We assemble floor-care machines for a large appliance brand, which wants a robot vacuum and mop under its own name. It sells in the middle of the market, and the brand reopens our price every year.

1. It sweeps, vacuums and wet-mops hard floors and low carpet in one pass. It works alone, in planned rows, also in the dark.
2. Volume is 50,000 a year. Cost matters throughout: few different parts, and bought units that we can put out to a second source each year.
3. Body at most 365 mm across and 110 mm high, to pass between chairs and under furniture. At most 4 kg.
4. At least 0.25 m/s. It crosses door sills of 15 mm, and can turn its way out of any gap that it has entered.
5. At least 3,500 Pa of suction, exhaust filtered to H13 or better, at most 75 dB(A).
6. In corners it sweeps at least 40 mm outside its own body.
7. At least 500 ml of dust and 300 ml of water, with both levels visible. Water must stop when the robot stands.
8. One hour at full suction, then full again within 8 hours on our present dock. The dock gives 19 V, 1.2 A through two sprung contacts that press up on the underside, 72 mm apart, 48 mm behind the robot's foremost point and 10 mm above the floor.
9. It notices an obstacle at 5 N or less, and stops at stairs.
10. A germicidal UV-C lamp lights the floor, and goes dark without help from software when the robot is lifted. Safety to IEC 60335-2-2.
11. Owners clean it and change its battery with a small screwdriver at most.
12. We mould, machine, weld and assemble, and have regular suppliers for castings, sheet metal, springs, turned parts, rubber, textiles, electronics and motors.

---

**What sizes the machine**

I design for 3.5 kg, or 34 N. The hard cases are the 15 mm sill, an hour at full suction, and a jammed brush. At 50,000 a year moulds pay for every plastic piece, so cost lies in the number of different moulds and in the bought units.

**1. A round body that turns on its own centre**

The body is 330 mm across, with both drive wheels on its cross diameter and a caster 130 mm ahead. A square front of that width would reach corners better, but its front corners lie 233 mm from the centre, so it needs 467 mm to turn. Two side brushes do the corners instead. They stand 140 mm from the centre and sweep 70 mm, which is 45 mm beyond the body.

**2. Finding its way in the dark**

A camera needs light, so I use a bought lidar in a turret. The deck ends at 78 mm and the turret at 98 mm. Three posts of 3.6 mm interrupt its view.

**3. Wheels that follow a sill**

- Each gear case is a 65 mm trailing arm. It swings 24°, which lets the wheel drop 27 mm: 65 × (sin 9.7° + sin 14.3°).
- A tension spring pulls about 20.5 N on a 26 mm lever. At the tyre, 64 mm from the pivot, that is 8.3 N, or about 9 N with the arm's weight.
- A wheel of 33 mm radius meets a 15 mm edge 57° from the vertical. Half the robot's weight on a 27.7 mm lever asks 17 N × 27.7 mm = 0.47 N m.
- The 12 V motor stalls at 1.2 A, so it has 10 Ω. At its rated 5 W and 4,600 rpm that leaves 7.8 V / 482 rad/s = 16 mN m per ampere. Three spur stages of 4 × 4 × 3.5 = 56 : 1, at about 55% efficiency from standstill, make 0.6 N m. A worm at about 40% would give 0.43 N m and stall on the sill.
- Speed is 4,600 / 56 = 82 rpm, or 0.28 m/s.
- The last stage has module 0.7. At 0.6 N m its teeth carry 41 N over 6 mm, about 32 MPa with a form factor of 0.3. With module 0.5 and the same teeth it would be about 63 MPa, too much for moist nylon.
- The cases are acetal, because the spring loads them all their life.

**4. A roller that floats**

The roller hangs in a deck pivoted 55 mm ahead of it, free to rise 4.8 mm and sink 1.4 mm, so it follows the floor by its own weight. A fixed roller would lose the floor or carry the robot on carpet.

The 12 W motor drives it through a 3 : 1 belt and a 2.17 : 1 gear pair, at 1,300 rpm. It gives about 10 mN m × 6.5 × 0.85 = 0.055 N m, against the 0.05 N m I allow for brushing. The side brushes run at 8,500 / 53 = 160 rpm and have about 0.04 N m for the 0.03 N m I allow.

**5. Air through moving joints**

Air runs from the roller through a throat into the bin, up through the filter, forward to the fan and out by the left grille. The deck's sealing face is an arc about its pivot, so the rubber boot's soft brim keeps the same gap in every position. The 40 W blower is rated 4,000 Pa. It stands on rubber mounts and seals with foam.

**6. Dust and water in one cartridge**

One cartridge slides out to the rear, holding 570 ml of dust and 350 ml of water. A bin lifted out from above would need a hatch in the deck behind the turret, which is one more large moulding. The smoked polycarbonate shows the water from behind, and welds into a tight tank.

The dust lies in front of the tank, so from behind it would show only with the cartridge drawn out. An opening of 33 × 38 mm in the deck, under a clear window in the top disc, therefore looks down through the clear lid beside the filter. Seen from behind at 45°, it shows the dust chamber's front wall from about 20 to 52 mm above the ground, of the 18 to 64 mm that the chamber has there. Dust on the lid dims the view until it is wiped.

A wick is cheaper than a pump but keeps wetting a parked cloth. A small pump with a check valve therefore feeds a closed channel with four 1 mm holes, which share each stroke. It is wired through two sprung contacts, so nothing has to be unplugged.

**7. Energy for an hour**

Full suction takes 4.5 A: 2.8 for the blower, 0.8 for the roller, and an estimated 0.9 for wheels, brushes and electronics. Eight 18650 cells, 4S2P, hold 5.2 Ah and last 69 minutes. Four cells would last half of that. The pack lies low between caster and roller, behind a door with two screws. It charges at 1 A through two plated pads at the dock's places.

**8. Touch, stairs and the lamp**

- The bumper moves 4 mm against two sprung arms whose flags dip into light gates. At full travel the springs push back with about 2.9 N.
- Its lower edge rises to 17 mm in front, so a sill passes under it to the chassis's ramp.
- Four infrared sensors watch the floor along the front.
- A wheel near full drop opens a microswitch, which cuts the lamp in hardware. A broken lead does the same.

**Making**

- Shell, chassis and bumper: moulded PC-ABS, for knocks.
- Ducts, brush deck, hubs and wheel housings: moulded ABS.
- Gears: acetal against nylon in most meshes; one acetal pair remains in each side drive. One double gear serves six places and one motor pinion four. Grilles, wheel covers and bumper arms each serve both sides.
- Tyres, boot and duct gasket: moulded rubber. Flat seals, the cloth and the dust window: die-cut.
- Roller blades: soft TPE moulded over the core, which is then tufted.
- Drive case: moulded acetal, its bearing seat drilled and reamed.
- Charging pads: phosphor bronze, stamped, nickel-plated, their legs folded over in the chassis.
- Bought: motors, blower, lidar, pump, pack, sensors, lamp, filter cassette, belt, bearings, pins and 83 screws.

**Cables and hoses**

Keyed sockets stand round the main board. Lamp and pump share the only five-pole plug, so the 5 V pump cannot get another load's voltage. Leads to wheels, deck and bumper have slack. Lidar, keys and bumper gates are plugged in through two hatches under the top disc. The pump's 2 × 4 mm hoses bend at 11 mm radius.

**Assembly**

1. Build wheel arms, side drives, brush deck, cartridge and upper housing on the bench.
2. Fit pads, caster, floor sensors and lamp to the chassis.
3. Add side drives, deck, boot, arms and wheel housings; hook the wheel springs on from above.
4. Fit blower, ducts and main board, then slide in the cartridge.
5. Screw on the upper housing from below and plug in its leads.
6. Plug in and slide on the bumper; fit turret guard and top disc, the window already glued into the disc.
7. From below, fit battery, door, roller guard, side brushes and mop.

**Service**

Two finger clips free the guard, and the roller tilts out. The caster, mop and cartridge come off by hand. Each side brush has one screw.

**Check against the brief**

1. Sweeping, vacuuming and mopping in one pass: provided for; cleaning result and navigation to be tested. The mop plate cannot lift, so its wet cloth drags over carpet; a lift has to be worked out.
2. Cost: not costed; 69 different parts of our own and all bought ones must be priced before release. Second source: met for small motors, cells and bearings; not shown for pump, lamp and filter, whose second makes have to be found; missed for blower and lidar, whose seats fit one unit each. A second make of both must be chosen and given an adapter to the present screws; whether there is room for it has to be worked out.
3. Size: met, 330 mm and 98 mm. Mass: 3.5 kg is a budget against the 4 kg; the pieces' weights have yet to be added up.
4. Speed: met, 0.28 m/s. Turning: met, within its own 330 mm. Sill: to be tested, and my main risk. At 57° friction alone does not climb a sharp edge, so the tread blocks must hook it, and spring load falls to an estimated 5 N at 15 mm of drop. If they slip, it needs deeper tread and stronger wheel springs.
5. Suction: 4,000 Pa at the blower; what filter and leaks leave at the floor is to be tested. Though rated at 14.4 V, the blower must hold its speed down to the pack's 12 V. Filter: the cassette is H14, its seat to be tested. Noise: to be tested.
6. Corner reach: met, 45 mm.
7. Volumes: met, 570 and 350 ml. Visible levels: met, the water from behind and the dust through the window in the top disc. Water stop: to be tested; a full tank pushes in the pump's own direction, so the valve must stay shut against 53 mm of water, 0.5 kPa.
8. Running time: 69 minutes when new, if 4.5 A proves right; with every motor at its rating it is about 4.9 A and 64 minutes, so the current has to be measured. A pack faded by a fifth gives 55 at best, a miss; it needs cells of about 3.1 Ah instead of 2.6. Charging: 5.2 h at 1 A, or 6.2 h with the larger cells, plus the taper, to be tested; the charger stops at 7.7 h. Dock contacts: met, pads 72 mm apart, 48 mm back and 9.6 mm up.
9. Touch: 2.9 N from the springs, friction to be tested; missed for an edge that passes over the bumper and strikes the turret, which senses nothing. The turret guard must yield on springs and trip a switch below 5 N, at the cost of a few more parts; how it does so within the 3 mm between it and the turning lidar has to be worked out. Stairs: to be tested. No sensor looks down at the rear, so it may reverse only over floor just covered.
10. Lamp: missed, since it goes dark only after a wheel has dropped an estimated 20 to 24 mm, so a slight tilt leaves it lit. That drop and IEC 60335-2-2 are to be tested. With the mop off, the front can even rise 10 mm before any wheel drops, as the robot rocks back on its wheels until its rear edge, 10 mm up, meets the floor. The microswitches must open much earlier in the drop, and the caster must drop too and open a third; how early depends on the light that escapes at a tilt, which has to be measured, and the lamp may then go dark on sills too.
11. Service: met. Nothing senses a clogged filter; the owner must look.

I have yet to draw the changes under 1, 2, 8, 9 and 10 into the model that follows. All of them hold up its release.

design.py (build123d, millimetres) builds the pieces and their assembly, and ends with product, the parts list, where each made piece names the folder of its shop programs. Its other words: bodies: what moves as one, the first standing still; joins: how the copies of a body hold; joints: a tree, each at 0 in the pose drawn; stops: copies that meet at the end of a range; couples: gears, screws, belts and cables; followers: pushed along until they touch; rolls: how it runs on the floor; springs: their two ends; cables: drawn only; order: each copy with the way it comes from, and how far; show: about six seconds of the product at work; along: threaded on before the wire is fixed; bends: pressed aside as the other moves; limbs: a latch, tab or flap that bends as part of its piece; yearly: how many are made in a year; spec: the ratings, loads, sizes and flows of such a product; drives: what moves each axis. Part 1 of 5:

FILE: design.py
"""Robot vacuum and mop with a lidar turret. +y is forward, +x the robot's right, the floor is z = 0."""
from functools import cache
from math import acos, asin, atan2, cos, degrees, hypot, pi, radians, sin, tan

from build123d import *


# Moulding
DRAFT, STEEP = 0.6, 1.0  # on tall walls, and on small bosses and cores
SLOPE = tan(radians(DRAFT))
WALL, THIN, LIGHT = 2.0, 1.8, 1.6
PILOT, SMALL_PILOT = 2.3, 1.75  # for thread-forming screws 2.9 and 2.2
CLEAR, SMALL_CLEAR = 3.2, 2.5
BOSS, SMALL_BOSS = 3.0, 2.4  # radii

# Body
R_BODY, R_SKIRT_IN, R_DISC = 165.0, 162.7, 152.5
R_FRONT, R_FRONT_IN = 156.6, 153.8  # the wall behind the bumper
Z_UNDER, Z_FLOOR, Z_EDGE, Z_SKIRT, Z_SPLIT = 10.0, 13.0, 15.0, 21.0, 47.5
Z_CEILING, Z_DECK, Z_TOP, HEIGHT = 72.6, 75.4, 78.0, 98.0
Y_SKIRT = -6.0  # the skirt begins behind the bumper's ends
PRY_ANGLES, PRY_W, R_TONGUE, Z_PRY = (190.5, 270, 349.5), 8.0, 154.5, 74.3
Z_SILL, SILL_RUN = 17.0, (50.0, 110.0)  # the bumper's lower edge rises to the front, and lets a 15 mm sill pass
HATCH = (26.0, 62.0, 84.0, 118.0)  # and mirrored
DUST_VIEW, VIEW_LEDGE, VIEW_T = (-97.0, -64.0, -101.0, -63.0), 2.5, 1.5  # the opening over the dust, between the deck's ribs, and its window's seat
TOWERS = ((84, 84), (93.5, -32), (129.2, -80))  # and mirrored
Z_TOWER = 62.0
DISC_HOOKS = ((71, 99), (112, 88), (112, -92), (44, -138))  # and mirrored
HOOK_W, HOOK_T, BARB, Z_DISC_CATCH = 10.0, 1.0, 0.5, 68.0
GRILLE_ANGLE, GRILLE_W, GRILLE_H, Z_GRILLE = 206.1, 55.0, 28.0, 35.0
VENT_X, VENT_W, VENT_PITCH, VENT_L, VENT_H, VENT_ROWS, VENT_ROW = -7.6, 30.0, 6.6, 5.0, 1.7, 5, 4.5
SWITCH_ANGLE, SWITCH_W, SWITCH_H, R_SWITCH, Z_SWITCH = -11.8, 8.6, 13.5, 162.2, 29.0

# Bumper
BUMP, Z_RIDGE, Z_FLANGE, FLANGE_T = 4.0, 81.0, 78.5, 1.2
LUG_X, LUG_W, Y_LUG, END_LUG_X, END_LUG_L, Z_LUG, LUG_PLAY = 22.0, 10.0, 151.0, 153.3, 14.0, 21.4, 0.3  # the lower guides
Y_WINDOW, WINDOW_Z0, WINDOW_Z1, WINDOW_T = 40.0, 31.0, 60.0, 1.8
MULLIONS, R_MULLION, EYES = (14.6, 45, 90, 135, 165.4), 161.7, (25, 35, 57, 79, 101, 123, 145, 155)
TAB_X, TAB_W, TAB_Y, Z_TAB = 38.0, 13.0, 136.0, 69.7
ARM_PIVOT, ARM_TIP, Z_ARM, ARM_SWING = (62.0, 127.0), (93.4, 128.8), 68.0, 7.6
ARM_SPRING_X, ARM_SPRING_Y0, ARM_SPRING_Y1 = 77.0, 108.0, 124.0
GATE_AT, GATE_SCREW = (92.0, 111.0), (92.0, 103.5)
FLAG_IN, FLAG_OUT, FLAG_L = 2.0, 3.5, 12.5  # either side of the beam, and behind the arm's pivot

# Turret, lidar and keys
TURRET, R_TURRET, R_COLLAR = (0.0, 50.0), 35.6, 38.5
SCAN_Z, SCAN_H, POST_ANGLES, POST_W = 85.0, 8.0, (90, 210, 330), 3.6
GUARD_LUGS, R_GUARD_LUG, Z_GUARD_LUG = (30, 150, 270), 42.0, 71.6
LIDAR_LUGS, R_LIDAR_LUG, Z_LIDAR_LUG, Z_LIDAR = (55, 125, 235, 305), 37.0, 69.5, 65.5
PILL_Y, PILL_L, PILL_W, KEY_X, Z_ROCKER = 122.0, 47.0, 21.0, 12.2, 70.5
KEY_SCREWS, KEY_BOARD, Z_KEY_BOARD = ((0, -18), (0, 18)), (36.0, 43.0), 66.7

# Gears: 20 deg involutes, pinions shifted out and wheels in by the same amount
FINE, COARSE, SHIFT = 0.5, 0.7, 0.35
PINION_T, CLUSTER_T, WHEEL_GEAR_T, BRUSH_GEAR_T, ROLLER_GEAR_T = 12, 48, 42, 40, 26
STAGE = FINE * (PINION_T + CLUSTER_T) / 2
PIN_D, PIN_BORE, AXLE_D, AXLE_BORE = 2.0, 2.2, 3.0, 3.2
KNURL, TIGHT, SNUG = 0.09, 0.09, 0.02  # over a pin; press of bushes and bearings; press on a knurled motor shaft
W_PINION, W_FIRST, W_SECOND, W_OUTPUT, GEAR_W = 2.6, 3.4, 7.0, 10.9, 3.0  # levels over the motor's face
MOTOR_HOLES = 17.0
# Gear teeth, pins and plain bearings are put together with a PAO grease with PTFE, NLGI 2, safe on plastics; the belt stays dry

# Wheel modules: u runs from the axle to the pivot, w outward from the gear case's inner face
R_WHEEL, R_RIM, WHEEL_W, TREAD_BLOCKS = 33.0, 27.5, 17.0, 20
RIM_KEY_H, RIM_KEY_W, TYRE_STRETCH = 1.2, 9.0, 0.6
X_CASE, W_WHEEL, W_RIM, W_DOME = 123.0, -9.5, 10.9, 17.5
U_SECOND = COARSE * (PINION_T + WHEEL_GEAR_T) / 2
U_FIRST, U_MOTOR, U_PIVOT = U_SECOND + STAGE, U_SECOND + 2 * STAGE, 65.0
Z_PIVOT, ARM_DROP = 22.0, 24.0
ARM_ANGLE = degrees(asin((R_WHEEL - Z_PIVOT) / U_PIVOT))
Y_PIVOT = U_PIVOT * cos(radians(ARM_ANGLE))
HORN, PEG, R_PEG, R_PIVOT = (50.3, 26.2), (58.0, 26.2), 2.2, 4.3
CASE_SCREWS = ((-16.7, 11.7), (-16.7, -11.7), (57.6, 0))
WELL = ((103.5, -35), (123.5, -35), (123.5, -24), (148, -24), (148, 14), (144, 38), (139, 60.4), (127.3, 60.4),
        (127.3, 69), (106.7, 69), (106.7, 62), (84.8, 62), (84.8, 35), (103.5, 35))
WELL_SCREWS = ((98, 68.2), (130, -30.5), (78.6, 56))
Z_WELL_ROOF, Z_MOTOR_ROOF, WELL_EAR = 56.0, 40.8, 3.4
WELL_CABLE = (91.5, 104.8, 36.2, 42.2)
SPRING_X, SPRING_SLOT, SPRING_ANCHOR = 130.0, 9.2, (-20.5, 58.4)  # y and z of the face on which the rear hook bears
HORN_EYE, EYE_D, R_EYE, EYE_T = 6.8, 2.0, 2.6, 2.4  # the front eye lies so far behind the horn's tip
DROP_SWITCH_X, DROP_SWITCH_T, DROP_HOLES, DROP_PITCH = 112.5, 5.8, ((3.25, -1.75), (-3.25, -1.75)), 5.08  # Omron D2F-L
LEVER_PIVOT, LEVER_SWING, LEVER_PRESSED = (-5.3, 2.95), 13.0, 3.9  # pressed, the lever's tip stands so far from the switch's middle

# Side brushes: u runs from the brush to the motor, w downward from the motor's face
SIDE_AT, SIDE_ANGLE, Z_SIDE, R_SWEEP = (99.0, 99.0), 145.0, 34.9, 70.0
U_SIDE_SECOND = FINE * (PINION_T + BRUSH_GEAR_T) / 2 - 0.08  # closed up against the bearings' play
U_SIDE_FIRST, U_SIDE_MOTOR = U_SIDE_SECOND + STAGE, U_SIDE_SECOND + 2 * STAGE
SIDE_SCREWS, W_SIDE_RIM = ((-16.6, 0), (60, 0)), 14.6
SPINDLE_D, SPINDLE_PLAY, SIDE_BEARING_L = 6.0, 0.12, 7.3
BRUSH_ARMS, R_BRUSH_ARM, Z_BRUSH_CONE, BRUSH_DROOP, TUFT_D, TUFT_DEPTH = 3, 23.0, 8.6, 12.0, 2.8, 8.0

# Caster
CASTER, TRAIL, R_CASTER, Z_CASTER_ROOF, Z_STEM = (0.0, 130.0), 6.0, 11.0, 29.0, 41.0
STEM_D, STEM_RING, Z_CASTER_SKID = 7.3, (5.0, 1.5), 2.5  # O-ring 5 x 1.5
Z_STEM_RING = Z_STEM + 0.9

# Brush deck
Y_ROLLER, R_ROLLER, R_HOOD, X_HOOD, Z_HOOD = -10.0, 19.0, 22.0, 81.0, 6.5
CORE_L, R_CORE, CORE_BORE, SPINE_X, WIRE_X, DRIVE_AF = 152.0, 9.0, 11.6, 7.3, 25.5, 5.5
BLADE_T, BLADE_V, BRISTLE_V, BRISTLE_D, BRISTLE_L, BRISTLE_DEPTH = 1.6, 4.4, 3.4, 2.5, 11.5, 4.2  # V: how far a row's ends lead, and its middle trails
BRISTLE_PLACES = (4, 12, 20, 31, 39, 47, 55, 63, 71)  # either side of the middle
DECK_PIVOT, DECK_ARM_X, Z_DECK_ARM, DECK_RISE, DECK_DROP = (45.0, 20.0), 74.5, 14.0, 5.0, 1.5
Y_DECK_STOP, SKID_X, SKID_W, SKID_TIP = 21.2, 35.5, 2.4, (26.0, 11.2)
THROAT_X, THROAT_Z0, THROAT_Z1, Z_HOOD_THROAT = 35.0, 27.0, 39.0, 36.5
R_SEAL, Z_SEAL_TOP, BOOT_MOUTH = 78.3, 47.2, (26.0, 44.0)  # the hood's sealing face is an arc about the deck's pivot
LIP_T, LIP_PRESS = 1.0, 0.6
BRIM_X, BRIM_Z, BRIM_T, BRIM_GAP, BRIM_PRESS = 38.4, (21.0, 45.0), 0.8, 0.6, 0.3  # the boot's brim stands off the sealing face, and its bead presses on it
DRIVE_ANGLE, BELT_SPAN, MOTOR_PULLEY_T, PULLEY_T, BELT_PITCH = 50.0, 30.0, 12, 36, 2.0
U_COUNTER = COARSE * (PINION_T + ROLLER_GEAR_T) / 2
W_BELT, BELT_W, W_DRIVE_RIM, ROLLER_MOTOR_HOLES = 11.1, 4.0, 16.7, 16.0
HOOD_SCREWS = ((-10.4, 22.4), (24.4, -10.0))  # from the roller's axis
GUARD_HOOK_X, Z_GUARD_CATCH, GUARD_BITE = 59.0, 15.0, 0.8
CLIP_W, Y_CLIP, Z_CLIP_ROOT, Z_KEEPER = 14.0, 16.1, 21.0, 9.0  # the two clips that hold the guard's front

# Air
BLOWER, R_VOLUTE, BLOWER_EAR, Z_BLOWER_EAR, Z_VOLUTE = (-52.0, 32.0), 28.0, (33.8, 6.5), 44.0, 52.45
PORT, Z_PORT = (-92.0, -72.0, 41.0, 59.0), Z_WELL_ROOF - 1.35
Z_DUCT, Z_DUCT_TOP, DUCT_SCREWS, DUCT_LEDGE_X = 53.8, 65.0, ((-10.0, 23.5), (6.0, 23.5)), 43.0
EXHAUST_SCREWS = ((-141.5, -18), (-140, 34))
EXHAUST = ((-70.5, 39), (-70.5, 61), (-95, 61), (-104, 58.5), (-140, 58.5), (-146, 44), (-151, 20), (-152.5, -10), (-150, -52), (-143, -72), (-126.5, -72),
           (-126.5, 39))

# Cartridge and mop
BAY_X, Z_BAY, Y_BULKHEAD, Z_BULKHEAD = 127.4, 66.0, -41.2, 56.0
R_BIN, Y_BIN, BIN_FRONT_X, Y_BIN_WIDE, Z_BIN, Z_WELD, Z_BIN_TOP = 164.6, -43.5, 114.0, -100.0, 11.0, 48.0, 65.5
RAIL_X, Z_RAIL, Y_BAY_FLOOR, BIN_TRAVEL = 109.0, 17.0, -56.0, 210.0
Y_TANK, X_PUMP_WALL, Y_PUMP_WALL = -113.0, 92.0, -98.0
LATCH_WALL_X, Y_LATCH_WALL, LATCH_X, LATCH_Z0, LATCH_Z1, LATCH_TRAVEL, Y_LATCH = 22.5, -142.5, 15.3, 38.3, 63.5, 3.0, -158.0
Y_HINGE, KNUCKLE_X, LID_GAP, LID_OPEN, LID_BEAD = -40.3, 72.0, 1.5, 201.5, 0.45
CATCH_W, Y_CATCH, CATCH_BITE, Z_CATCH_FOOT, CATCH_WELL = 22.0, Y_TANK - 3.6, 0.7, 50.6, 15.0  # the lid's catch
CATCH_LEG, Z_CATCH_BAR = 4.5, 59.5
CATCH_BEND, FLAP_OPEN = 5.5, 70.0  # degrees
TONGUE_W, TONGUE_H, DIRECTOR_H, FLAP, Z_FLAP = 0.7, 1.1, 0.5, (75.0, 17.5, 0.5), 42.4
FILTER, Z_FILTER, Z_PLENUM = (-50.0, 50.0, -92.0, -46.7), 43.0, 55.4
FILLER, PLUG_TAB, PLUG_TETHER = (-70.0, -130.0), (21.0, 0.0), (-19.0, 5.0)
PUMP_AT, CONTACT_X, NOZZLES, TANK_DRAW = (100.5, -66.0), 102.5, ((103.2, -93.0), (97.0, -89.5)), (103.2, -104.0)  # suction, drip
HOSE_D, HOSE_BORE, HOSE_BEND, PUMP_BARBS = 4.0, 2.0, 11.0, ((103.2, -70.5), (97.0, -66.0))
CONTACT_POLE, Z_PUMP_SEAT, Z_LATCH_SEAT = 3.0, 22.0, 16.0
R_MOP, Y_MOP, CLOTH_T, Z_MOP_CATCH = 149.0, -46.0, 4.0, 15.0
Z_MOP_PLATE = CLOTH_T + 2.6
MOP_HOOKS = ((128, -56), (115, -78))
DRIP_X, DRIP_D, RAIL_T, CHANNEL_H = (30, 90), 1.0, 1.5, 2.0  # and mirrored
TAPE, TAPE_AT, HOOKS_T, LOOPS_T = (60.0, 20.0), ((70, -62), (-70, -62), (0, -126)), 0.8, 0.6
MOP_MAGNET, MOP_SENSOR, MOP_RIB_X = (123.0, -67.5), (127.5, -68.7), (15, 55, 100)

# Battery, boards and sensors
BATTERY, BATTERY_Y, Z_BATTERY = (132.0, 37.5, 38.0), 81.8, 13.8  # eight 18650 cells, 4S2P
DOOR_SCREW_X, Z_STRIP_LEAD = 73.6, 51.5
NICHE, Z_NICHE, PACK_PLUG, PACK_PLUG_AT = (-8.0, 56.0, 54.0), 32.0, (21.0, 5.2, 14.2), (26.5, 57.4)
BOARD_Y, Z_BOARD, BOARD_T = 93.0, 58.2, 1.6
BOARD_OUTLINE = ((-74, -29), (74, -29), (74, 8), (47, 35), (-47, 35), (-74, 8))
BOARD_SCREWS = ((-46, -24), (46, -24), (-46, 4), (46, 4))
SOCKETS = {  # poles, the mouth's place on the board's edge, the way it faces
    "blower": (6, -28.5, -29, 270), "thermistor": (2, -12, -29, 270), "lamp and pump": (5, 16, -29, 270),
    "roller": (4, 28.5, -29, 270), "rear": (6, 58.3, -29, 270), "dock": (2, 20, 35, 90), "strip": (4, 0, 35, 90),
    **{f"{hand} {name}": (poles, side * x, y, 90 + side * (angle - 90)) for hand, side in (("right", 1), ("left", -1)) for name, (poles, x, y, angle) in {
        "wheel": (8, 74, -19.5, 0), "side cliff": (3, 74, 0.5, 0), "brush": (2, 59, 23, 45), "front cliff": (3, 31, 35, 90)}.items()}}
HATCH_SOCKETS = {"keys": (3, 46, 17), "lidar": (4, -45, 19), "right gate": (3, 55, 11), "left gate": (3, -55, 11)}  # poles and middle; they stand upright
UPRIGHT_H, ANTENNA_SOCKET, ANTENNA, ANTENNA_AT = 6.0, (-33.0, 22.0), (40.0, 10.0, 0.3), (-14.0, -22.0)
KEY_SOCKET, PLUG_OUT = (KEY_BOARD[0] / 2, 16.0), 2.0
BATTERY_SOCKET, BATTERY_PLUG_OUT, BATTERY_POLES = (0.0, -29.0), 7.0, 5.0  # XT30
BATTERY_PINS = [(side * BATTERY_POLES / 2, BATTERY_SOCKET[1] + 13.1) for side in (1, -1)]
CLIFF_ANGLES, R_CLIFF, CLIFF_EAR, Z_SENSOR_EAR = (33.5, 76, 104, 146.5), 144.3, 7.5, 18.0
PAD_AT, PAD_L, PAD_W, PAD_T, PAD_LEG = (36.0, 117.0), 18.0, 14.0, 0.4, 6.0
PAD_FACE, PAD_LEG_W, PAD_BEND = 14.0, 7.8, 1.2
LAMP_AT, LAMP_EAR = (30.0, 38.0), 24.0
SPEAKER, SPEAKER_ANGLE, R_SPEAKER = (26.0, 20.0, 7.0), -23.5, 151.0
Z_SPEAKER = Z_GRILLE - SPEAKER[1] / 2


# ---------------------------------------------------------------- sketches and features
def polar(r, angle, centre=(0, 0)):
    return centre[0] + r * cos(radians(angle)), centre[1] + r * sin(radians(angle))


def paired(*points):
    """Each point and its mirror image on the robot's left."""
    return [(side * x, y) for x, y in points for side in (1, -1)]


def rect(x0, x1, y0, y1, r=0.0):
    with BuildSketch() as sketch:
        with Locations(((x0 + x1) / 2, (y0 + y1) / 2)):
            RectangleRounded(abs(x1 - x0), abs(y1 - y0), r) if r else Rectangle(abs(x1 - x0), abs(y1 - y0))
    return sketch.sketch


def rects(w, h, *centres, r=0.0):
    with BuildSketch() as sketch:
        with Locations(*centres or [(0, 0)]):
            RectangleRounded(w, h, r) if r else Rectangle(w, h)
    return sketch.sketch


def discs(r, *centres):
    with BuildSketch() as sketch:
        with Locations(*centres or [(0, 0)]):
            Circle(r)
    return sketch.sketch


def hexagon(across_flats):
    with BuildSketch() as sketch:
        RegularPolygon(across_flats / 2, 6, major_radius=False)
    return sketch.sketch


def outline(points, r=0.0):
    points = list(points)
    if sum(a[0] * b[1] - a[1] * b[0] for a, b in zip(points, points[1:] + points[:1])) < 0:
        points.reverse()
    with BuildSketch() as sketch:
        Polygon(*points, align=None)
        if r:
            fillet(sketch.vertices(), r)
    return sketch.sketch


def link(a, ra, b, rb):
    """Two circles and the tangents between them."""
    way, span = degrees(atan2(b[1] - a[1], b[0] - a[0])), hypot(b[0] - a[0], b[1] - a[1])
    spread = degrees(acos((ra - rb) / span))
    with BuildSketch() as sketch:
        with BuildLine():
            ThreePointArc(polar(ra, way + spread, a), polar(ra, way + 180, a), polar(ra, way - spread, a))
            Line(polar(ra, way - spread, a), polar(rb, way - spread, b))
            ThreePointArc(polar(rb, way - spread, b), polar(rb, way, b), polar(rb, way + spread, b))
            Line(polar(rb, way + spread, b), polar(ra, way + spread, a))
        make_face()
    return sketch.sketch


def sector(r0, r1, a0, a1):
    with BuildSketch() as sketch:
        with BuildLine():
            Line(polar(r0, a0), polar(r1, a0))
            ThreePointArc(polar(r1, a0), polar(r1, (a0 + a1) / 2), polar(r1, a1))
            Line(polar(r1, a1), polar(r0, a1))
            ThreePointArc(polar(r0, a1), polar(r0, (a0 + a1) / 2), polar(r0, a0))
        make_face()
    return sketch.sketch


def grown(shape, amount):
    with BuildSketch() as sketch:
        add(shape)
        offset(amount=amount, kind=Kind.INTERSECTION)
    return sketch.sketch


def twinned(shape):
    """A sketch and its mirror image on the robot's left."""
    with BuildSketch() as sketch:
        add(shape)
        mirror(about=Plane.YZ)
    return sketch.sketch


def around(shape, angles, centre=(0, 0)):
    with BuildSketch() as sketch:
        with Locations(*[Location(centre, angle) for angle in angles]):
            add(shape)
    return sketch.sketch


def gear(module, teeth):
    """Involute teeth. A pinion has a tooth on its x axis, a wheel a gap."""
    shift, phase = (SHIFT, 0) if teeth == PINION_T else (-SHIFT, 180 / teeth)
    pitch, pressure = module * teeth / 2, radians(20)
    base, root, tip = pitch * cos(pressure), pitch - module * (1.25 - shift), pitch + module * (1 + shift)

    def half(r):
        roll = acos(base / max(r, base))
        return degrees((pi / 2 + 2 * shift * tan(pressure) - 0.1) / teeth + tan(pressure) - pressure - tan(roll) + roll)

    start = max(base, root)
    flank = (start, start + 0.4 * (tip - start), tip)
    with BuildSketch() as sketch:
        with BuildLine(mode=Mode.PRIVATE) as tooth:
            for side in (-1, 1):
                ThreePointArc(*[polar(r, side * half(r)) for r in flank])
                if base > root:
                    Line(polar(root, side * half(root)), polar(base, side * half(base)))
            Line(polar(tip, -half(tip)), polar(tip, half(tip)))
            Line(polar(root, half(root)), polar(root, 360 / teeth - half(root)))
        make_face([edge.rotate(Axis.Z, phase + k * 360 / teeth) for k in range(teeth) for edge in tooth.edges()])
    return sketch.sketch


def pulley_radius(teeth):
    return teeth * BELT_PITCH / (2 * pi) - 0.25


def pulley(teeth):
    """The grooves of a GT2 belt."""
    r = pulley_radius(teeth)
    return discs(r) - discs(0.55, *[polar(r - 0.2, k * 360 / teeth) for k in range(teeth)])


def d_hole(d, flat=0.4):
    return discs(d / 2) & rect(-d, d / 2 - flat, -d, d)


def prism(sketch, z0, z1, draft=DRAFT, plane=Plane.XY):
    """Solids that have the outline of a sketch, or of several, at z0 and narrow by the draft on their way to z1."""
    solids, way = [], Vector(0, 0, 1 if z1 > z0 else -1)
    for face in [face for one in (sketch if isinstance(sketch, list) else [sketch]) for face in one.faces()]:
        solid = Solid.extrude(Pos(Z=z0) * face, (0, 0, z1 - z0))
        if draft:
            sides = [f for f in solid.faces() if abs(f.normal_at().Z) < 0.5]
            solid = solid.draft(sides, Plane((0, 0, z0), z_dir=way), draft)
        solids.append(plane * solid)
    return Part() + solids


def barrel(sketch, z0, widest, z1, plane=Plane.XY):
    """Drafted both ways from a parting line."""
    return prism(sketch, widest, z0, plane=plane) + prism(sketch, widest, z1, plane=plane)


def funnel(narrow, at, wide, to, plane):
    """A solid that flares from one section to another."""
    with BuildPart(mode=Mode.PRIVATE) as part:
        for section, level in ((narrow, at), (wide, to)):
            with BuildSketch(plane.offset(level)):
                add(section)
        loft(ruled=True)
    return part.part


def spun(profile, at=(0, 0)):
    """A profile of (radius, height) revolved about an upright axis."""
    return Part() + Pos(*at) * Solid.revolve(Plane.XZ * outline(profile).face(), 360, Axis.Z)


def pad(sketch, z0, z1, draft=DRAFT, plane=Plane.XY):
    add(prism(sketch, z0, z1, draft, plane))


def pocket(sketch, z0, z1, draft=DRAFT, plane=Plane.XY):
    add(prism(sketch, z0, z1, draft, plane), mode=Mode.SUBTRACT)


def block(sketch, z0, z1, plane=Plane.XY):
    pad(sketch, z0, z1, 0, plane)


def holes(d, centres, z0, z1, plane=Plane.XY):
    pocket(discs(d / 2, *centres), z0, z1, 0, plane)


def pilots(d, centres, mouth, floor):
    """Cored holes for thread-forming screws."""
    pocket(discs(d / 2 + 0.05, *centres), mouth, floor)


SIDEWAYS = Plane.YZ  # sketched in y and z, extruded along x
REARWARD = Plane.XZ  # sketched in x and z, extruded along -y
AHEAD, BEHIND = (-200, 200, 0, 200), (-200, 200, -200, Y_SKIRT)


def skirt_radius(r, z):
    """Skirt and bumper lean in by the draft above their lower edge."""
    return r - (z - Z_SKIRT) * SLOPE


def hook(root, catch, ramp, barb):
    """Section of a snap hook that grows from root; its barb points to +x and bears at catch, on a ramp if a firm pull is to free it."""
    way = 1 if catch > root else -1
    lean = abs(catch - root) * SLOPE * 1.2
    return outline([(-HOOK_T - 2 * lean, root), (-lean, root), (0, catch), (barb, catch + way * barb * tan(radians(ramp))), (barb, catch + way * 0.7),
                    (-0.3, catch + way * 2.0), (-HOOK_T + 0.1, catch + way * 2.0)])


def hooks(root, catch, places, ramp=40, barb=BARB):
    """Snap hooks at (x, y, angle), their edges drafted; the flatter the ramp, the harder they hold."""
    end = catch + (2 if catch > root else -2)
    blade = prism(hook(root, catch, ramp, barb), -HOOK_W, HOOK_W, 0, REARWARD) & prism(rects(20, HOOK_W), root, end)
    return Part() + [Location((x, y), angle) * blade for x, y, angle in places]


def outward(points):
    return [(x, y, 0 if x > 0 else 180) for x, y in paired(*points)]


def at_hooks(x0, x1, extra, places):
    """A rectangle from x0 to x1 across each hook, wider than it by extra a side."""
    return Sketch() + [Location((x, y), angle) * rect(x0, x1, -HOOK_W / 2 - extra, HOOK_W / 2 + extra) for x, y, angle in places]


def mirrored(shape, plane=Plane.YZ):
    with BuildPart() as part:
        mirror(shape, about=plane)
    return part.part


# ---------------------------------------------------------------- shell
GUARD_SCREWS = [polar(R_GUARD_LUG, a, TURRET) for a in GUARD_LUGS]
LIDAR_SCREWS = [polar(R_LIDAR_LUG, a, TURRET) for a in LIDAR_LUGS]
KEY_BOSSES = [(x, PILL_Y + y) for x, y in KEY_SCREWS]
GRILLE_ANGLES = (GRILLE_ANGLE, 180 - GRILLE_ANGLE)


def pill(extra=0.0, y=0.0):
    end = (PILL_L - PILL_W) / 2
    return link((-end, y), PILL_W / 2 + extra, (end, y), PILL_W / 2 + extra)


def radial(angle):
    """A plane that faces outward at this angle: its x runs round the body, its y is up."""
    return Plane((0, 0, 0), x_dir=(*polar(1, angle + 90), 0), z_dir=(*polar(1, angle), 0))


def arch(half, z0, z1, r):
    """A notch that is open below: drafted sides, round upper corners."""
    lean = (z1 - z0 + 2 * r + 2) * SLOPE * 1.2
    return outline([(-half - lean, z0 - 2 * r - 2), (half + lean, z0 - 2 * r - 2), (half, z1), (-half, z1)], r)


def tab_recess(extra=0.0):
    return twinned(rect(TAB_X - TAB_W / 2 - 1 - extra, TAB_X + TAB_W / 2 + 1 + extra, TAB_Y - BUMP - 8 - extra, 170, 3 + extra))


def guard_seats(extra=0.0):
    return around(rect(34.6 - extra, R_GUARD_LUG + 4 + extra, -4.4 - extra, 4.4 + extra, 1 + extra), GUARD_LUGS, TURRET)


def skirt_openings():
    """Notches for the cartridge, the grilles and the main switch."""
    grille = arch(GRILLE_W / 2 + 0.2, Z_SKIRT, Z_GRILLE + GRILLE_H / 2 + 0.2, 1.5)
    return [prism(arch(BAY_X, Z_SKIRT, Z_BAY, 5), 90, 170, 0, REARWARD), *[prism(grille, 158, 170, 0, radial(angle)) for angle in GRILLE_ANGLES],
            prism(arch(5.5, Z_SKIRT, Z_SWITCH + 7.7, 0.3), 158, 170, 0, radial(SWITCH_ANGLE))]


def front_openings():
    """Notches for the bumper's arms, and for its lead and plug."""
    return [prism(twinned(sector(150, 160, 50, 62)), Z_SPLIT, Z_ARM + 2.8), prism(rects(20, 10, (0, R_FRONT - 1)), Z_SPLIT, Z_STRIP_LEAD + 6.5)]


def pry_notches(extra=0.0):
    """A blade goes under the disc here."""
    return around(rect(R_DISC - 3 - extra, R_TONGUE + 1.8 + extra, -PRY_W / 2 - extra, PRY_W / 2 + extra, 0.9), PRY_ANGLES)


def rim_end(y, z, way):
    """The rims of bumper and housing are chamfered where they face each other."""
    return prism(outline([(y - way, z - 3), (y + way * 3, z + 1), (y - way, z + 1)]), -200, 200, 0, SIDEWAYS)


def make_upper_housing():
    """White deck with the rear rim and skirt; in front its wall stands back behind the bumper. Its own leads are plugged in through two hatches."""
    z_chamfer, r_rim = 74.5, R_DISC + 0.5
    with BuildPart() as part:
        add(spun([(0, Z_CEILING), (R_FRONT_IN - 0.1, Z_CEILING), (R_FRONT_IN + 0.2, Z_SPLIT), (R_FRONT, Z_SPLIT), (R_FRONT - 0.32, Z_DECK), (0, Z_DECK)]))
        pocket(rect(-200, 200, -200, Y_SKIRT - WALL) - discs(R_DISC - 3), Z_SPLIT - 1, Z_DECK + 1)
        rim = [(R_BODY, Z_SKIRT), (skirt_radius(R_BODY, z_chamfer), z_chamfer), (161.5, Z_TOP - 0.3), (159.8, Z_TOP), (r_rim, Z_TOP), (r_rim, Z_DECK)]
        behind = prism(rect(*BEHIND), Z_SKIRT, Z_TOP + 1)
        add(spun([*rim, (R_DISC - 6, Z_DECK), (R_DISC - 6, Z_CEILING), (155, Z_CEILING), (155, Z_DECK - 0.2), (160.4, Z_DECK - 0.2),
                  (skirt_radius(R_SKIRT_IN, 73.6), 73.6), (R_SKIRT_IN, Z_SKIRT)]) & behind)
        # the rim's ends are closed
        add(prism(rect(-200, 200, Y_SKIRT - 2.8, 0), Z_DECK + 1, Z_SPLIT) & behind
            & spun([(R_FRONT_IN + 1.2, Z_SPLIT), (163.5, Z_SPLIT), (163.3, 74), (161, Z_DECK + 1), (R_FRONT_IN + 0.8, Z_DECK + 1)]))
        add(rim_end(Y_SKIRT - 0.6, Z_TOP + 0.8, -1) - prism(discs(r_rim - 0.2), Z_DECK, HEIGHT, 0), mode=Mode.SUBTRACT)
        pad(pry_notches(LIGHT), Z_DECK, Z_CEILING)
        pocket(pry_notches(), Z_TOP + 1, Z_PRY)
        add(skirt_openings(), mode=Mode.SUBTRACT)
        # sunk seats for the bumper's tabs and the turret guard's lugs
        add(prism(tab_recess(WALL), Z_CEILING, Z_TAB - 2.3) & prism(discs(R_FRONT_IN + 1), 60, Z_DECK, 0))
        pad(guard_seats(THIN), Z_CEILING, Z_GUARD_LUG - THIN)
        pad(discs(BOSS, *paired((TAB_X, TAB_Y))), Z_TAB - 2, Z_TAB - 7.5)
        pad(discs(SMALL_BOSS, *GUARD_SCREWS), Z_GUARD_LUG - 1, Z_GUARD_LUG - 5.5)
        pocket(tab_recess(), Z_DECK, Z_TAB - 0.3)
        pocket(guard_seats(), Z_DECK, Z_GUARD_LUG)
        # bosses, collars and ribs under the deck
        pad(discs(BOSS + 0.2, *paired(*TOWERS)), Z_CEILING, Z_TOWER)
        pad(discs(SMALL_BOSS, *LIDAR_SCREWS, *paired(GATE_SCREW)), Z_CEILING, Z_LIDAR_LUG)
        pad(discs(SMALL_BOSS, *KEY_BOSSES), Z_CEILING, Z_KEY_BOARD + BOARD_T)
        pad(rects(1.4, 3, *paired((3, PILL_Y + 13), (3, PILL_Y - 13))), Z_CEILING, Z_ROCKER - 1)
        pad(discs(2.5, *paired(ARM_PIVOT)), Z_CEILING, Z_ARM - 2.2)
        pad(rects(8, 1.4, *paired(ARM_PIVOT)), Z_CEILING, Z_ARM + 2.2)
        cheeks = rect(-4.4, 4.4, -1.6, 5) - rect(-2.9, 2.9, 0, 6)
        pad(twinned(Pos(ARM_SPRING_X, ARM_SPRING_Y0 + 0.06) * cheeks), Z_CEILING, Z_ARM - 3)
        pad(at_hooks(-4.2, 1.6, 1.8, outward(DISC_HOOKS)), Z_CEILING, Z_DISC_CATCH)
        pad(rects(1.4, 100, *paired((100, -70))) & discs(150), Z_CEILING, Z_BAY)
        z_runner = Z_BIN_TOP + 0.4
        runner = outline([(-147, Z_DECK), (-147, Z_BAY + 2), (-118, Z_BAY + 2), (-108, z_runner), (-45, z_runner), (-45, Z_DECK)])  # guides the cartridge's top
        add(prism(rects(1.4, 90, *paired((60, -91))), Z_CEILING, Z_BIN_TOP) & prism(runner, -70, 70, 0, SIDEWAYS))
        pad(rects(1.4, 100, *paired((20, -96))) + rects(200, 1.4, (0, -60), (0, -104)), Z_CEILING, Z_BAY + 2)
        pad(rects(16, 1.4, BLOWER) + rects(1.4, 16, BLOWER), Z_CEILING, Z_DUCT_TOP)
        pocket(at_hooks(-2.6, 0.1, 0.3, outward(DISC_HOOKS)), Z_DISC_CATCH, Z_DECK, -DRAFT)
        add(front_openings(), mode=Mode.SUBTRACT)
        pocket(discs(31, TURRET) + pill(0.4, PILL_Y) + twinned(rect(*HATCH, 4)) + rect(*DUST_VIEW, 3), Z_CEILING, Z_DECK, 0)
        pilots(PILOT, paired(*TOWERS), Z_TOWER, Z_CEILING)
        holes(PILOT, paired((TAB_X, TAB_Y)), 60, Z_DECK)
        holes(SMALL_PILOT, [*GUARD_SCREWS, *LIDAR_SCREWS, *KEY_BOSSES, *paired(GATE_SCREW, ARM_PIVOT)], 60, Z_DECK)
    return part.part


def dust_window_plan(extra=0.0):
    x0, x1, y0, y1 = DUST_VIEW
    edge = VIEW_LEDGE + extra
    return rect(x0 - edge, x1 + edge, y0 - edge, y1 + edge, 4 + extra)


def make_top_disc():
    with BuildPart() as part:
        add(spun([(0, Z_DECK), (R_DISC, Z_DECK), (R_DISC, Z_TOP - 0.4), (R_DISC - 0.4, Z_TOP), (0, Z_TOP)]))
        block(around(rect(R_DISC - 2, R_TONGUE, 1 - PRY_W / 2, PRY_W / 2 - 1, 0.8), PRY_ANGLES), Z_DECK, Z_TOP - 0.1)
        add(spun([(R_COLLAR - 1, Z_TOP - 1), (R_COLLAR + 3.5, Z_TOP - 1), (R_COLLAR + 3.5, Z_TOP), (R_COLLAR + 1.2, Z_TOP + 0.7), (R_COLLAR - 1, Z_TOP + 0.7)], TURRET))
        pocket(discs(R_COLLAR, TURRET) + pill(0.4, PILL_Y) + rect(*DUST_VIEW, 3), Z_DECK, Z_TOP + 1, 0)
        pocket(dust_window_plan(0.15), Z_TOP - VIEW_T, Z_TOP + 1, 0)
        add(hooks(Z_DECK, Z_DISC_CATCH, outward(DISC_HOOKS), ramp=45))
    return part.part


def make_dust_window():
    """Clear sheet, flush in the top disc; the dust shows through it and the bin's lid."""
    with BuildPart() as part:
        block(dust_window_plan(), Z_TOP - VIEW_T, Z_TOP)
    return part.part


def window_opening():
    """The window's outline, carried outward through the wall."""
    flare = [(158, WINDOW_Z0 + 0.15), (300, WINDOW_Z0 - 3), (300, WINDOW_Z1 + 3), (158, WINDOW_Z1 - 0.15)]
    return spun(flare) & prism(rect(-300, 300, Y_WINDOW, 300), 0, 80, 0)


def band(r_in, r_out, z0, z1):
    """A ring that leans in like the skirt."""
    return spun([(skirt_radius(r, z), z) for r, z in ((r_in, z0), (r_out, z0), (r_out, z1), (r_in, z1))])


BUMPER_INSIDE = [(R_DISC + 0.5, Z_FLANGE), (160.9, Z_FLANGE), (skirt_radius(R_SKIRT_IN, 76.8), 76.8), (R_SKIRT_IN, Z_SKIRT)]


def over_tabs():
    """The tabs hang from the flange, and pass under the disc's edge; the room between them opens rearward by the draft."""
    y0, y1, z = Y_SKIRT - 20, R_FRONT + 1, Z_TAB + WALL
    wedge = outline([(y0, z - (TAB_Y + BUMP - y0) * SLOPE), (y1, z + (y1 - TAB_Y - BUMP) * SLOPE), (y1, Z_FLANGE), (y0, Z_FLANGE + (y1 - y0) * SLOPE)])
    strips = twinned(rect(TAB_X - TAB_W / 2 - 0.1, TAB_X + TAB_W / 2 + 0.1, y0, 170))
    return prism(wedge, -60, 60, 0, SIDEWAYS) & prism(strips & discs(R_FRONT + 0.4), Z_TAB, HEIGHT, 0)


def make_bumper():
    """Half ring with a raised rim. Its flange slides over the disc, whichever way it is hit; two slotted tabs retain it."""
    z_chamfer, z_band = 77.6, Z_FLANGE + FLANGE_T
    with BuildPart() as part:
        add(spun([(R_BODY, Z_SKIRT), (skirt_radius(R_BODY, z_chamfer), z_chamfer), (162.2, Z_RIDGE), (160, Z_RIDGE), (158.8, z_band), (R_DISC + 0.8, z_band),
                  *BUMPER_INSIDE]))
        add(prism(rect(*AHEAD), Z_SKIRT, Z_RIDGE + 1), mode=Mode.INTERSECT)
        add([window_opening(), rim_end(0.6, Z_RIDGE + 0.9, 1)], mode=Mode.SUBTRACT)
        # mullions behind the window, and tabs
        mullions = around(rect(159, 166, -2.2, 2.2), MULLIONS[1:-1]) + rects(8, 4.4, *paired(polar(R_SKIRT_IN, MULLIONS[0])))
        add(prism(mullions, Z_FLANGE + 0.5, Z_SKIRT) & band(R_MULLION, R_BODY - WINDOW_T, WINDOW_Z0 - 2, Z_FLANGE - 0.6))
        tabs = twinned(rect(TAB_X - TAB_W / 2, TAB_X + TAB_W / 2, TAB_Y - 6, 170, 3))
        pad(tabs & discs(159.4), Z_FLANGE, Z_TAB)
        add(over_tabs(), mode=Mode.SUBTRACT)
        pocket(twinned(link((TAB_X, TAB_Y + 0.3), 3.3, (TAB_X, TAB_Y + BUMP - 0.3), 3.3)), Z_TAB, Z_DECK, 0)
    return part.part


def make_bumper_window():
    """Infrared-passing strip, flush in the bumper and welded to its mullions."""
    with BuildPart() as part:
        add(band(R_BODY - WINDOW_T, R_BODY, WINDOW_Z0 + 0.2, WINDOW_Z1 - 0.2))
        add(prism(rect(-200, 200, Y_WINDOW + 0.1, 200), WINDOW_Z0, WINDOW_Z1), mode=Mode.INTERSECT)
    return part.part


def sill_way():
    y0, y1 = SILL_RUN
    return prism(outline([(y0, Z_UNDER + 1), (y1, Z_SILL), (200, Z_SILL), (200, 0), (y0, 0)]), -200, 200, 0, SIDEWAYS)


def make_bumper_strip():
    """The bumper's dark lower edge; a tongue locates it for welding. Four lugs run in slots of the chassis:
    they take the tilt of a low hit over 150 mm, and the robot's weight when it is lifted by its bumper."""
    top = Z_LUG + WALL
    with BuildPart() as part:
        add(spun([(161.7, Z_UNDER + 1), (162.7, Z_UNDER + 1), (R_BODY - 0.3, Z_EDGE), (R_BODY - 0.4, Z_SKIRT), (R_SKIRT_IN - 0.1, Z_SKIRT), (R_SKIRT_IN - 0.15, top),
                  (161.3, top), (161.35, Z_SKIRT - 1), (161.6, Z_SKIRT - 3)]))
        add(barrel(rect(*AHEAD), Z_UNDER, Z_EDGE, top + 1), mode=Mode.INTERSECT)
        add(sill_way(), mode=Mode.SUBTRACT)
        lugs = rect(LUG_X - LUG_W / 2, LUG_X + LUG_W / 2, Y_LUG, 170, 2) + rect(END_LUG_X, 170, 0.2, END_LUG_L, 2)
        block(twinned(lugs) & discs(162), Z_LUG, top)
    return part.part


def scan_slot(angle):
    """The slot between two posts of the turret, round at its ends, about the turret's own axis."""
    half = 60 - degrees((POST_W + SCAN_H) / 2 / R_TURRET)
    ends = [prism(discs(SCAN_H / 2, (0, SCAN_Z)), 30, 90, 0, radial(angle + side * half)) for side in (1, -1)]
    wedge = outline([polar(30, angle - half), polar(90, angle - half), polar(90, angle), polar(90, angle + half), polar(30, angle + half)])
    return prism(wedge - discs(30), SCAN_Z - SCAN_H / 2 - 0.05, SCAN_Z + SCAN_H / 2 + 0.05, 0) + ends


def make_turret_guard():
    """The lidar's fixed cap on three posts."""
    r, foot = R_TURRET, R_COLLAR - 0.3
    with BuildPart() as part:
        add(spun([(0, HEIGHT), (30.4, HEIGHT), (30.7, HEIGHT - 0.3), (31, HEIGHT), (32.2, HEIGHT), (r - 0.1, HEIGHT - 3.3), (r + 0.1, Z_TOP + 1), (r + 0.8, Z_TOP - 0.2),
                  (foot - 0.05, Z_TOP - 0.7), (foot, Z_DECK), (r - 1.8, Z_DECK), (r - 2.05, HEIGHT - 4.2), (31.4, HEIGHT - WALL), (0, HEIGHT - WALL)]))
        for angle in POST_ANGLES:
            add(scan_slot(angle + 60), mode=Mode.SUBTRACT)
        # lugs
        add(prism(around(rect(35.2, 40, -3.8, 3.8), GUARD_LUGS), Z_DECK, Z_GUARD_LUG, STEEP) & prism(discs(foot), Z_DECK, Z_GUARD_LUG, -STEEP))
        block(around(rect(37, R_GUARD_LUG + 3.4, -3.6, 3.6), GUARD_LUGS), Z_GUARD_LUG, Z_GUARD_LUG + THIN)
        holes(SMALL_CLEAR, [polar(R_GUARD_LUG, a) for a in GUARD_LUGS], Z_GUARD_LUG, Z_DECK)
    return part.part


def make_key_pill():
    """A rocker over the two keys, power and home, each in a shallow dish."""
    top = Z_TOP + 0.8
    with BuildPart() as part:
        pad(pill(), Z_ROCKER, top)
        chamfer(part.faces().sort_by(Axis.Z)[-1].edges(), 0.6)
        block(discs(2, (0, Z_ROCKER)), -PILL_W / 2 - 4, PILL_W / 2 + 4, REARWARD)
        pocket(pill(-LIGHT), Z_ROCKER - 3, top - THIN)
        pad(discs(1.2, *paired((KEY_X, 0))), top - THIN, Z_ROCKER + 0.6)
        for at in paired((KEY_X, 0)):
            add(spun([(0, top - 0.35), (4.5, top - 0.35), (7, top), (0, top)], at), mode=Mode.SUBTRACT)
    return part.part


def round_wall(r):
    """A cylinder of the body, in the frame of a grille."""
    return prism(discs(r), -30, 30, 0, Plane((0, 0, -R_BODY), x_dir=(1, 0, 0), z_dir=(0, 1, 0)))


def make_grille():
    """Five staggered rows of slots. Turned over, the same panel serves on the right."""
    field = rects(VENT_W, GRILLE_H, (VENT_X, 0))
    slots = [(VENT_X + (k + row % 2 / 2) * VENT_PITCH, (row - (VENT_ROWS - 1) / 2) * VENT_ROW) for row in range(VENT_ROWS) for k in range(-2 - row % 2, 3)]
    ends = [(VENT_X + side * (VENT_W - VENT_H) / 2, y) for x, y in slots for side in (1, -1) if side * (x - VENT_X) > 2.4 * VENT_PITCH]
    with BuildPart() as part:
        add(prism(rects(GRILLE_W, GRILLE_H - 0.2, r=1.2), -8, 1) & round_wall(R_BODY - 0.3))
        add(prism(rects(GRILLE_W + 4, GRILLE_H + 5, r=2), -8, 1) & round_wall(162.2))
        add(round_wall(161), mode=Mode.SUBTRACT)
        add(prism(rects(GRILLE_W - 4, GRILLE_H - 4, r=1), -8, 1) & round_wall(162.9), mode=Mode.SUBTRACT)
        inner = [(x, y) for x, y in slots if abs(x - VENT_X) < 2.4 * VENT_PITCH]
        pocket(rects(VENT_L, VENT_H, *inner, r=0.8) & field, -8, 1, 0)
        holes(VENT_H, ends, -8, 1)
    return part.part


# ---------------------------------------------------------------- cartridge and mop
Z_LID = Z_WELD + LID_GAP
DUST_ZONE = ((-140, -86), (-100, Y_TANK), (X_PUMP_WALL, Y_TANK), (X_PUMP_WALL, 0), (-140, 0))


@cache
def bin_outline():
    x = BAY_X - 0.6
    sides = outline([(-BIN_FRONT_X, Y_BIN), (-x, Y_BIN_WIDE), (-x, -200), (x, -200), (x, Y_BIN_WIDE), (BIN_FRONT_X, Y_BIN)], 5)
    return sides & discs(R_BIN)


@cache
def bin_rooms(wall, parting):
    """Plans of the dust chamber, the water tank, the pump's dry corner and the latch's well."""
    inside = grown(bin_outline(), -wall)
    wet_side = inside - grown(outline(DUST_ZONE), parting)
    pump = wet_side & rect(0, 140, Y_PUMP_WALL + 0.8, 0)
    latch = inside & rect(0.9 - LATCH_WALL_X, LATCH_WALL_X - 0.9, -170, Y_LATCH_WALL - 0.9)
    tank = wet_side - rect(0, 140, Y_PUMP_WALL - 0.8, 0) - rect(-LATCH_WALL_X - 0.9, LATCH_WALL_X + 0.9, -170, Y_LATCH_WALL + 0.9)
    return inside & grown(outline(DUST_ZONE), -parting), tank, pump, latch


def weld_step(width=TONGUE_W):
    """The top's tongue goes into a step round the tank"""
    return grown(bin_rooms(WALL, LIGHT)[1], width)


def latch_window():
    x, lean = LATCH_X + 0.3, 0.25
    return outline([(-x, LATCH_Z0 - LATCH_TRAVEL), (x, LATCH_Z0 - LATCH_TRAVEL), (x + lean, Z_WELD), (x, LATCH_Z1), (-x, LATCH_Z1), (-x - lean, Z_WELD)], 3.5)


def weld_line_openings():
    """The latch's window and the contacts' seat lie half in the base and half in the tank's top."""
    return prism(latch_window(), 159, 170, 0, REARWARD) + prism(rects(12, 5, (CONTACT_X, Z_WELD)), -Y_BIN - 1, -Y_BIN + 3, 0, REARWARD)


def rear_ribs():
    """Two upright ribs beside the latch."""
    return twinned(rect(LATCH_WALL_X - 1, LATCH_WALL_X + 1, -170, -150)) & (discs(R_BIN + 0.35) - discs(R_BIN - 1))


DRIPS = paired(*[(x, NOZZLES[1][1]) for x in DRIP_X])


def channels(extra=0.0):
    """Under the floor: from the bottom of the tank to the pump, and from the pump across the mop"""
    return link(TANK_DRAW, 1.2 + extra, NOZZLES[0], 1.2 + extra) + link(NOZZLES[1], 2 + extra, DRIPS[-1], 2 + extra)


def rail_plan(extra):
    return channels(extra) + link(NOZZLES[0], 1.2 + extra, NOZZLES[1], 1.2 + extra)


def knuckles(x0, x1, z_web):
    """Hinge barrels on the front wall, each with its web."""
    web = rect(Y_BIN - 1, Y_HINGE, *sorted((Z_WELD if z_web < Z_WELD else Z_LID, z_web)))
    return Part() + [prism(discs(3, (Y_HINGE, Z_WELD)) + web, side * x0, side * x1, 0, SIDEWAYS) for side in (1, -1)]


def hinge_pin_way(side, d):
    return prism(discs(d / 2, (Y_HINGE, Z_WELD)), side * (KNUCKLE_X - 7), side * 160, 0, SIDEWAYS)


def inlet_way():
    return prism(rect(-THROAT_X, THROAT_X, THROAT_Z0, THROAT_Z1, 3), -Y_BIN + 3, 0, 0, REARWARD)


def outlet_way():
    return prism(rect(-THROAT_X, THROAT_X, Z_PLENUM, Z_DUCT_TOP - LIGHT, 2), -FILTER[3] + 0.8, 0, 0, REARWARD)


PUMP_SCREWS = [(PUMP_AT[0], PUMP_AT[1] + y) for y in (-17, 15)]


def belly(inset):
    """The room for the cartridge's underside: chamfered at the rear, stepped over the chassis's rails and floor, with a lead-in at each step."""
    z, wing, step, run = Z_BIN + inset, Z_RAIL + inset, Z_FLOOR + 0.6 + inset, 0.4 * inset
    bowl = spun([(0, z), (R_BIN - 4 - 0.4 * inset, z), (R_BIN + 1, z + 5 + 0.4 * inset), (R_BIN + 1, Z_BIN_TOP), (0, Z_BIN_TOP)])
    over_rails = outline([(-170, 0), (-170, wing), (Y_BIN - 8 - run, wing), (Y_BIN - run, wing + 3), (0, wing + 3), (0, 0)])
    rails = prism(twinned(rect(RAIL_X - 0.4 - inset, 170, -171, 1)), Z_BIN, wing + 3) & prism(over_rails, -170, 170, 0, SIDEWAYS)
    over_floor = [(Y_BAY_FLOOR - 7 - run, z), (Y_BAY_FLOOR - 2 - run, step), (Y_BIN - 5 - run, step), (Y_BIN - run, step + 2.5), (0, step + 2.5), (0, z)]
    return bowl - rails - prism(outline(over_floor), -170, 170, 0, SIDEWAYS)

def make_cartridge_base():
    """Lower half of the dust chamber (570 ml) and the water tank (350 ml). Its wings ride on the chassis's rails."""
    floor, roof = Z_BIN + WALL, Z_BIN + RAIL_T + CHANNEL_H
    with BuildPart() as part:
        add(prism([bin_outline(), rear_ribs()], Z_WELD, Z_BIN) & belly(0))
        rooms = Part() + [prism(room, Z_WELD, floor) for room in bin_rooms(WALL, LIGHT)]
        add(rooms & belly(WALL), mode=Mode.SUBTRACT)
        pocket(weld_step(), Z_WELD, Z_WELD - TONGUE_H, 0)
        block(grown(lid_outline(), -0.5) - grown(lid_outline(), -1.3), Z_WELD, Z_WELD + LID_BEAD)  # presses the lid's gasket along a line
        add(knuckles(KNUCKLE_X - 6, KNUCKLE_X - 0.15, Z_WELD - 3))
        add(weld_line_openings() + inlet_way() + [hinge_pin_way(side, PIN_D) for side in (1, -1)], mode=Mode.SUBTRACT)
        # pump bosses, water channels and their nozzles, and the latch spring's seat and spigot
        pad(discs(SMALL_BOSS, PUMP_SCREWS[0]), floor, Z_PUMP_SEAT)
        pad(discs(SMALL_BOSS, PUMP_SCREWS[1]), Z_FLOOR + WALL, Z_PUMP_SEAT)
        block(rail_plan(2.2), floor, roof + 1.4)
        pad(link(NOZZLES[0], 3.1, NOZZLES[1], 3.1) + link(NOZZLES[1], 3.1, (X_PUMP_WALL + 2, NOZZLES[1][1]), 3.1), floor, floor + 8)
        pad([rects(6.4, 1.4, (0, Y_LATCH)), rects(1.4, 6.4, (0, Y_LATCH))], floor, Z_LATCH_SEAT)
        pad(discs(2.0, (0, Y_LATCH)), floor, Z_LATCH_SEAT + 7)
        pocket(rail_plan(1.3), Z_BIN, Z_BIN + RAIL_T, 0)
        pocket(channels(), Z_BIN, roof, 0)
        holes(SMALL_PILOT, PUMP_SCREWS, Z_PUMP_SEAT - 6, Z_PUMP_SEAT)
        holes(HOSE_D - 0.4, NOZZLES, roof + 1.4, floor + 8)
        holes(HOSE_BORE, [*NOZZLES, TANK_DRAW, PUMP_AT], Z_BIN, roof + 1.4)  # the last drains the dry corner
    return part.part


def make_drip_rail():
    """Closes both channels. Its four small holes throttle each stroke of the pump, and so share it evenly"""
    with BuildPart() as part:
        block(rail_plan(1.25), Z_BIN, Z_BIN + RAIL_T)
        holes(DRIP_D, DRIPS, Z_BIN, Z_BIN + RAIL_T)
    return part.part


def make_inlet_flap():
    """Hangs inside the inlet by its upper edge. The air draws it open, and it keeps the dirt in when the air stops"""
    width, height, thickness = FLAP
    with BuildPart() as part:
        block(rect(-width / 2, width / 2, -height, 0, 2), 0, thickness)
    return part.part


def plug_plan(extra=0.0):
    """The fill plug's head with its pull tab and its tether, about the filler."""
    return discs(10.3 + extra) + link((0, 0), 4 + extra, PLUG_TAB, 4 + extra) + link((0, 0), 1.5 + extra, PLUG_TETHER, 1.5 + extra) + discs(3 + extra, PLUG_TETHER)


SCOOP, TETHER_STUD = (FILLER[0] + PLUG_TAB[0] + 4, FILLER[1]), (FILLER[0] + PLUG_TETHER[0], FILLER[1] + PLUG_TETHER[1])


def catch_well(extra=0.0):
    """Room for the lid's catch and a fingertip, under the roof of the tank's top."""
    half = CATCH_W / 2 + 1 + extra
    return prism(rect(-half, half, Z_CATCH_FOOT - 0.8 - extra, Z_BIN_TOP - THIN + extra / 2), -Y_TANK - 2, -Y_TANK + CATCH_WELL + extra, 0 if extra else DRAFT, REARWARD)


def catch_mouth():
    """The well's opening in the roof leaves a ledge either side of the finger."""
    half = CATCH_W / 2
    return rect(-half - 0.7, half + 0.7, Y_CATCH - 0.15, Y_TANK + 1) + rect(3.5 - half, half - 3.5, Y_TANK - CATCH_WELL + 0.2, Y_TANK, 3)


def make_tank_top(welded=True):
    """Closes the tank, the pump's corner and the latch's well. As moulded, its tongue ends in an energy director, which the weld melts into the base's step."""
    roof, tank = Z_BIN_TOP - THIN, bin_rooms(WALL, LIGHT)[1]
    with BuildPart() as part:
        pad([bin_outline() - grown(outline(DUST_ZONE), 0.1), rear_ribs()], Z_WELD, Z_BIN_TOP)
        add(prism(arch(BAY_X - 0.7, Z_WELD, Z_BIN_TOP + 0.01, 4.5), 30, 170, 0, REARWARD), mode=Mode.INTERSECT)
        rooms = Part() + [prism(room, Z_WELD, roof) for room in bin_rooms(WALL, LIGHT)[1:]]
        add(rooms & prism(arch(BAY_X - 0.7 - WALL - 0.4, Z_WELD, roof + 0.01, 2.6), 30, 170, 0, REARWARD), mode=Mode.SUBTRACT)
        tip = Z_WELD - TONGUE_H + (0 if welded else DIRECTOR_H * 0.3 / TONGUE_W)
        block(weld_step() - tank, tip, Z_WELD)
        if not welded:
            block(weld_step(0.5) - weld_step(0.2), tip - DIRECTOR_H, tip)
        add(weld_line_openings(), mode=Mode.SUBTRACT)
        pocket(rect(-7.6, 7.6, -162.2, -150), roof - 1, Z_BIN_TOP, 0)
        # the catch's well, and the filler with a scoop under the plug's tab
        pad(rect(-CATCH_W / 2 - 2.8, CATCH_W / 2 + 2.8, Y_TANK - CATCH_WELL - THIN, Y_TANK - 1), roof, Z_WELD + 0.2)
        add(catch_well(), mode=Mode.SUBTRACT)
        pocket(catch_mouth(), roof - 1, Z_BIN_TOP, 0)
        block(Pos(*FILLER) * plug_plan(2.3), roof, roof - THIN)
        pad(discs(9.3, SCOOP) + discs(3.4, TETHER_STUD), roof, roof - 6)
        pocket(Pos(*FILLER) * plug_plan(0.5), Z_BIN_TOP, roof, 0)
        pocket(discs(7.5, SCOOP) + discs(1.8, TETHER_STUD), Z_BIN_TOP, roof - 6 + THIN)
        holes(14, [FILLER], roof - THIN, roof)
    return part.part


def lid_outline():
    return bin_outline() & grown(outline(DUST_ZONE), -0.2)


def catch_section():
    """A bar on two springy legs behind the lid. Its square barb lies under the ledges of the tank's top until a finger presses it forward with 5 N."""
    y, top, foot, wall = Y_CATCH, Z_BIN_TOP - THIN - 0.05, Z_CATCH_FOOT, Y_TANK + 1
    nose = y - 0.15 - CATCH_BITE
    return outline([(wall, foot), (y + 0.2, foot), (y + 0.08, top - 2.6), (nose, top - 0.6), (nose, top), (y, top), (y + 0.05, Z_BIN_TOP - 0.2), (y + 1.25, Z_BIN_TOP - 0.2),
                    (y + 1.5, foot + LIGHT), (wall, foot + LIGHT)])


def catch_window():
    return prism(rects(CATCH_W - 2 * CATCH_LEG, 20, (0, Y_TANK)), Z_CATCH_FOOT, Z_CATCH_BAR)


def make_bin_lid():
    """Hinged at the front, it folds right back onto the base's wall. The filter sits in a box under its roof, from which the air leaves forward"""
    roof = Z_BIN_TOP - THIN
    x0, x1, y0, y1 = FILTER
    with BuildPart() as part:
        pad(lid_outline(), Z_LID, Z_BIN_TOP)
        add(prism(arch(BAY_X - 0.7, Z_WELD, Z_BIN_TOP + 0.01, 4.5), 30, 170, 0, REARWARD), mode=Mode.INTERSECT)
        room = grown(lid_outline(), -THIN) - rect(x0 - 1.4, x1 + 1.4, y0 - 1.4, 0, 3)
        add(prism(room, Z_LID, roof) & prism(arch(BAY_X - 3.1, Z_WELD, roof + 0.01, 2.6), 30, 170, 0, REARWARD), mode=Mode.SUBTRACT)
        pocket(rect(*FILTER, 2), Z_LID, roof)
        pad(rects(1.5, 20, *paired((18, (y0 + y1) / 2))), roof, Z_PLENUM)
        add(knuckles(KNUCKLE_X + 0.15, KNUCKLE_X + 6, Z_WELD + 3))
        gusset = outline([(Y_BIN - 1, Z_LID), (Y_HINGE + 0.6, Z_LID), (Y_HINGE + 0.5, Z_WELD + 4), (Y_BIN, roof), (Y_BIN - 1, roof)])
        add(prism(gusset, -90, 90, 0, SIDEWAYS) & prism(rects(LIGHT, 10, *paired((KNUCKLE_X + 1, Y_BIN), (KNUCKLE_X + 5.1, Y_BIN))), Z_LID, roof))
        add((prism(catch_section(), -20, 20, 0, SIDEWAYS) & prism(rects(CATCH_W, 20, (0, Y_TANK)), Z_CATCH_FOOT, Z_BIN_TOP)) - catch_window())
        add(outlet_way() + [hinge_pin_way(side, PIN_BORE) for side in (1, -1)], mode=Mode.SUBTRACT)
    return part.part


def make_lid_gasket():
    """Soft EPDM foam, 10 kPa at a quarter; only the base's bead squeezes it."""
    with BuildPart() as part:
        block(lid_outline() - grown(lid_outline(), -3.1), 0, LID_GAP)
    return part.part


def filter_plan(inset):
    x0, x1, y0, y1 = FILTER
    return rect(x0 + inset, x1 - inset, y0 + inset, y1 - inset, max(2 - inset, 0.5))


def make_filter_frame():
    """A soft tray with two bars that carries mesh, foam and the pleated filter; squeezed into the lid, it seals all round."""
    with BuildPart() as part:
        pad(filter_plan(-0.25 - (Z_LID - Z_FILTER) * SLOPE), Z_FILTER, Z_PLENUM)
        pocket(filter_plan(1.5), Z_PLENUM, Z_FILTER + 1.3)
        pocket(filter_plan(4) - rects(3, 60, *paired((16, -70))), Z_FILTER, Z_FILTER + 2, 0)
    return part.part
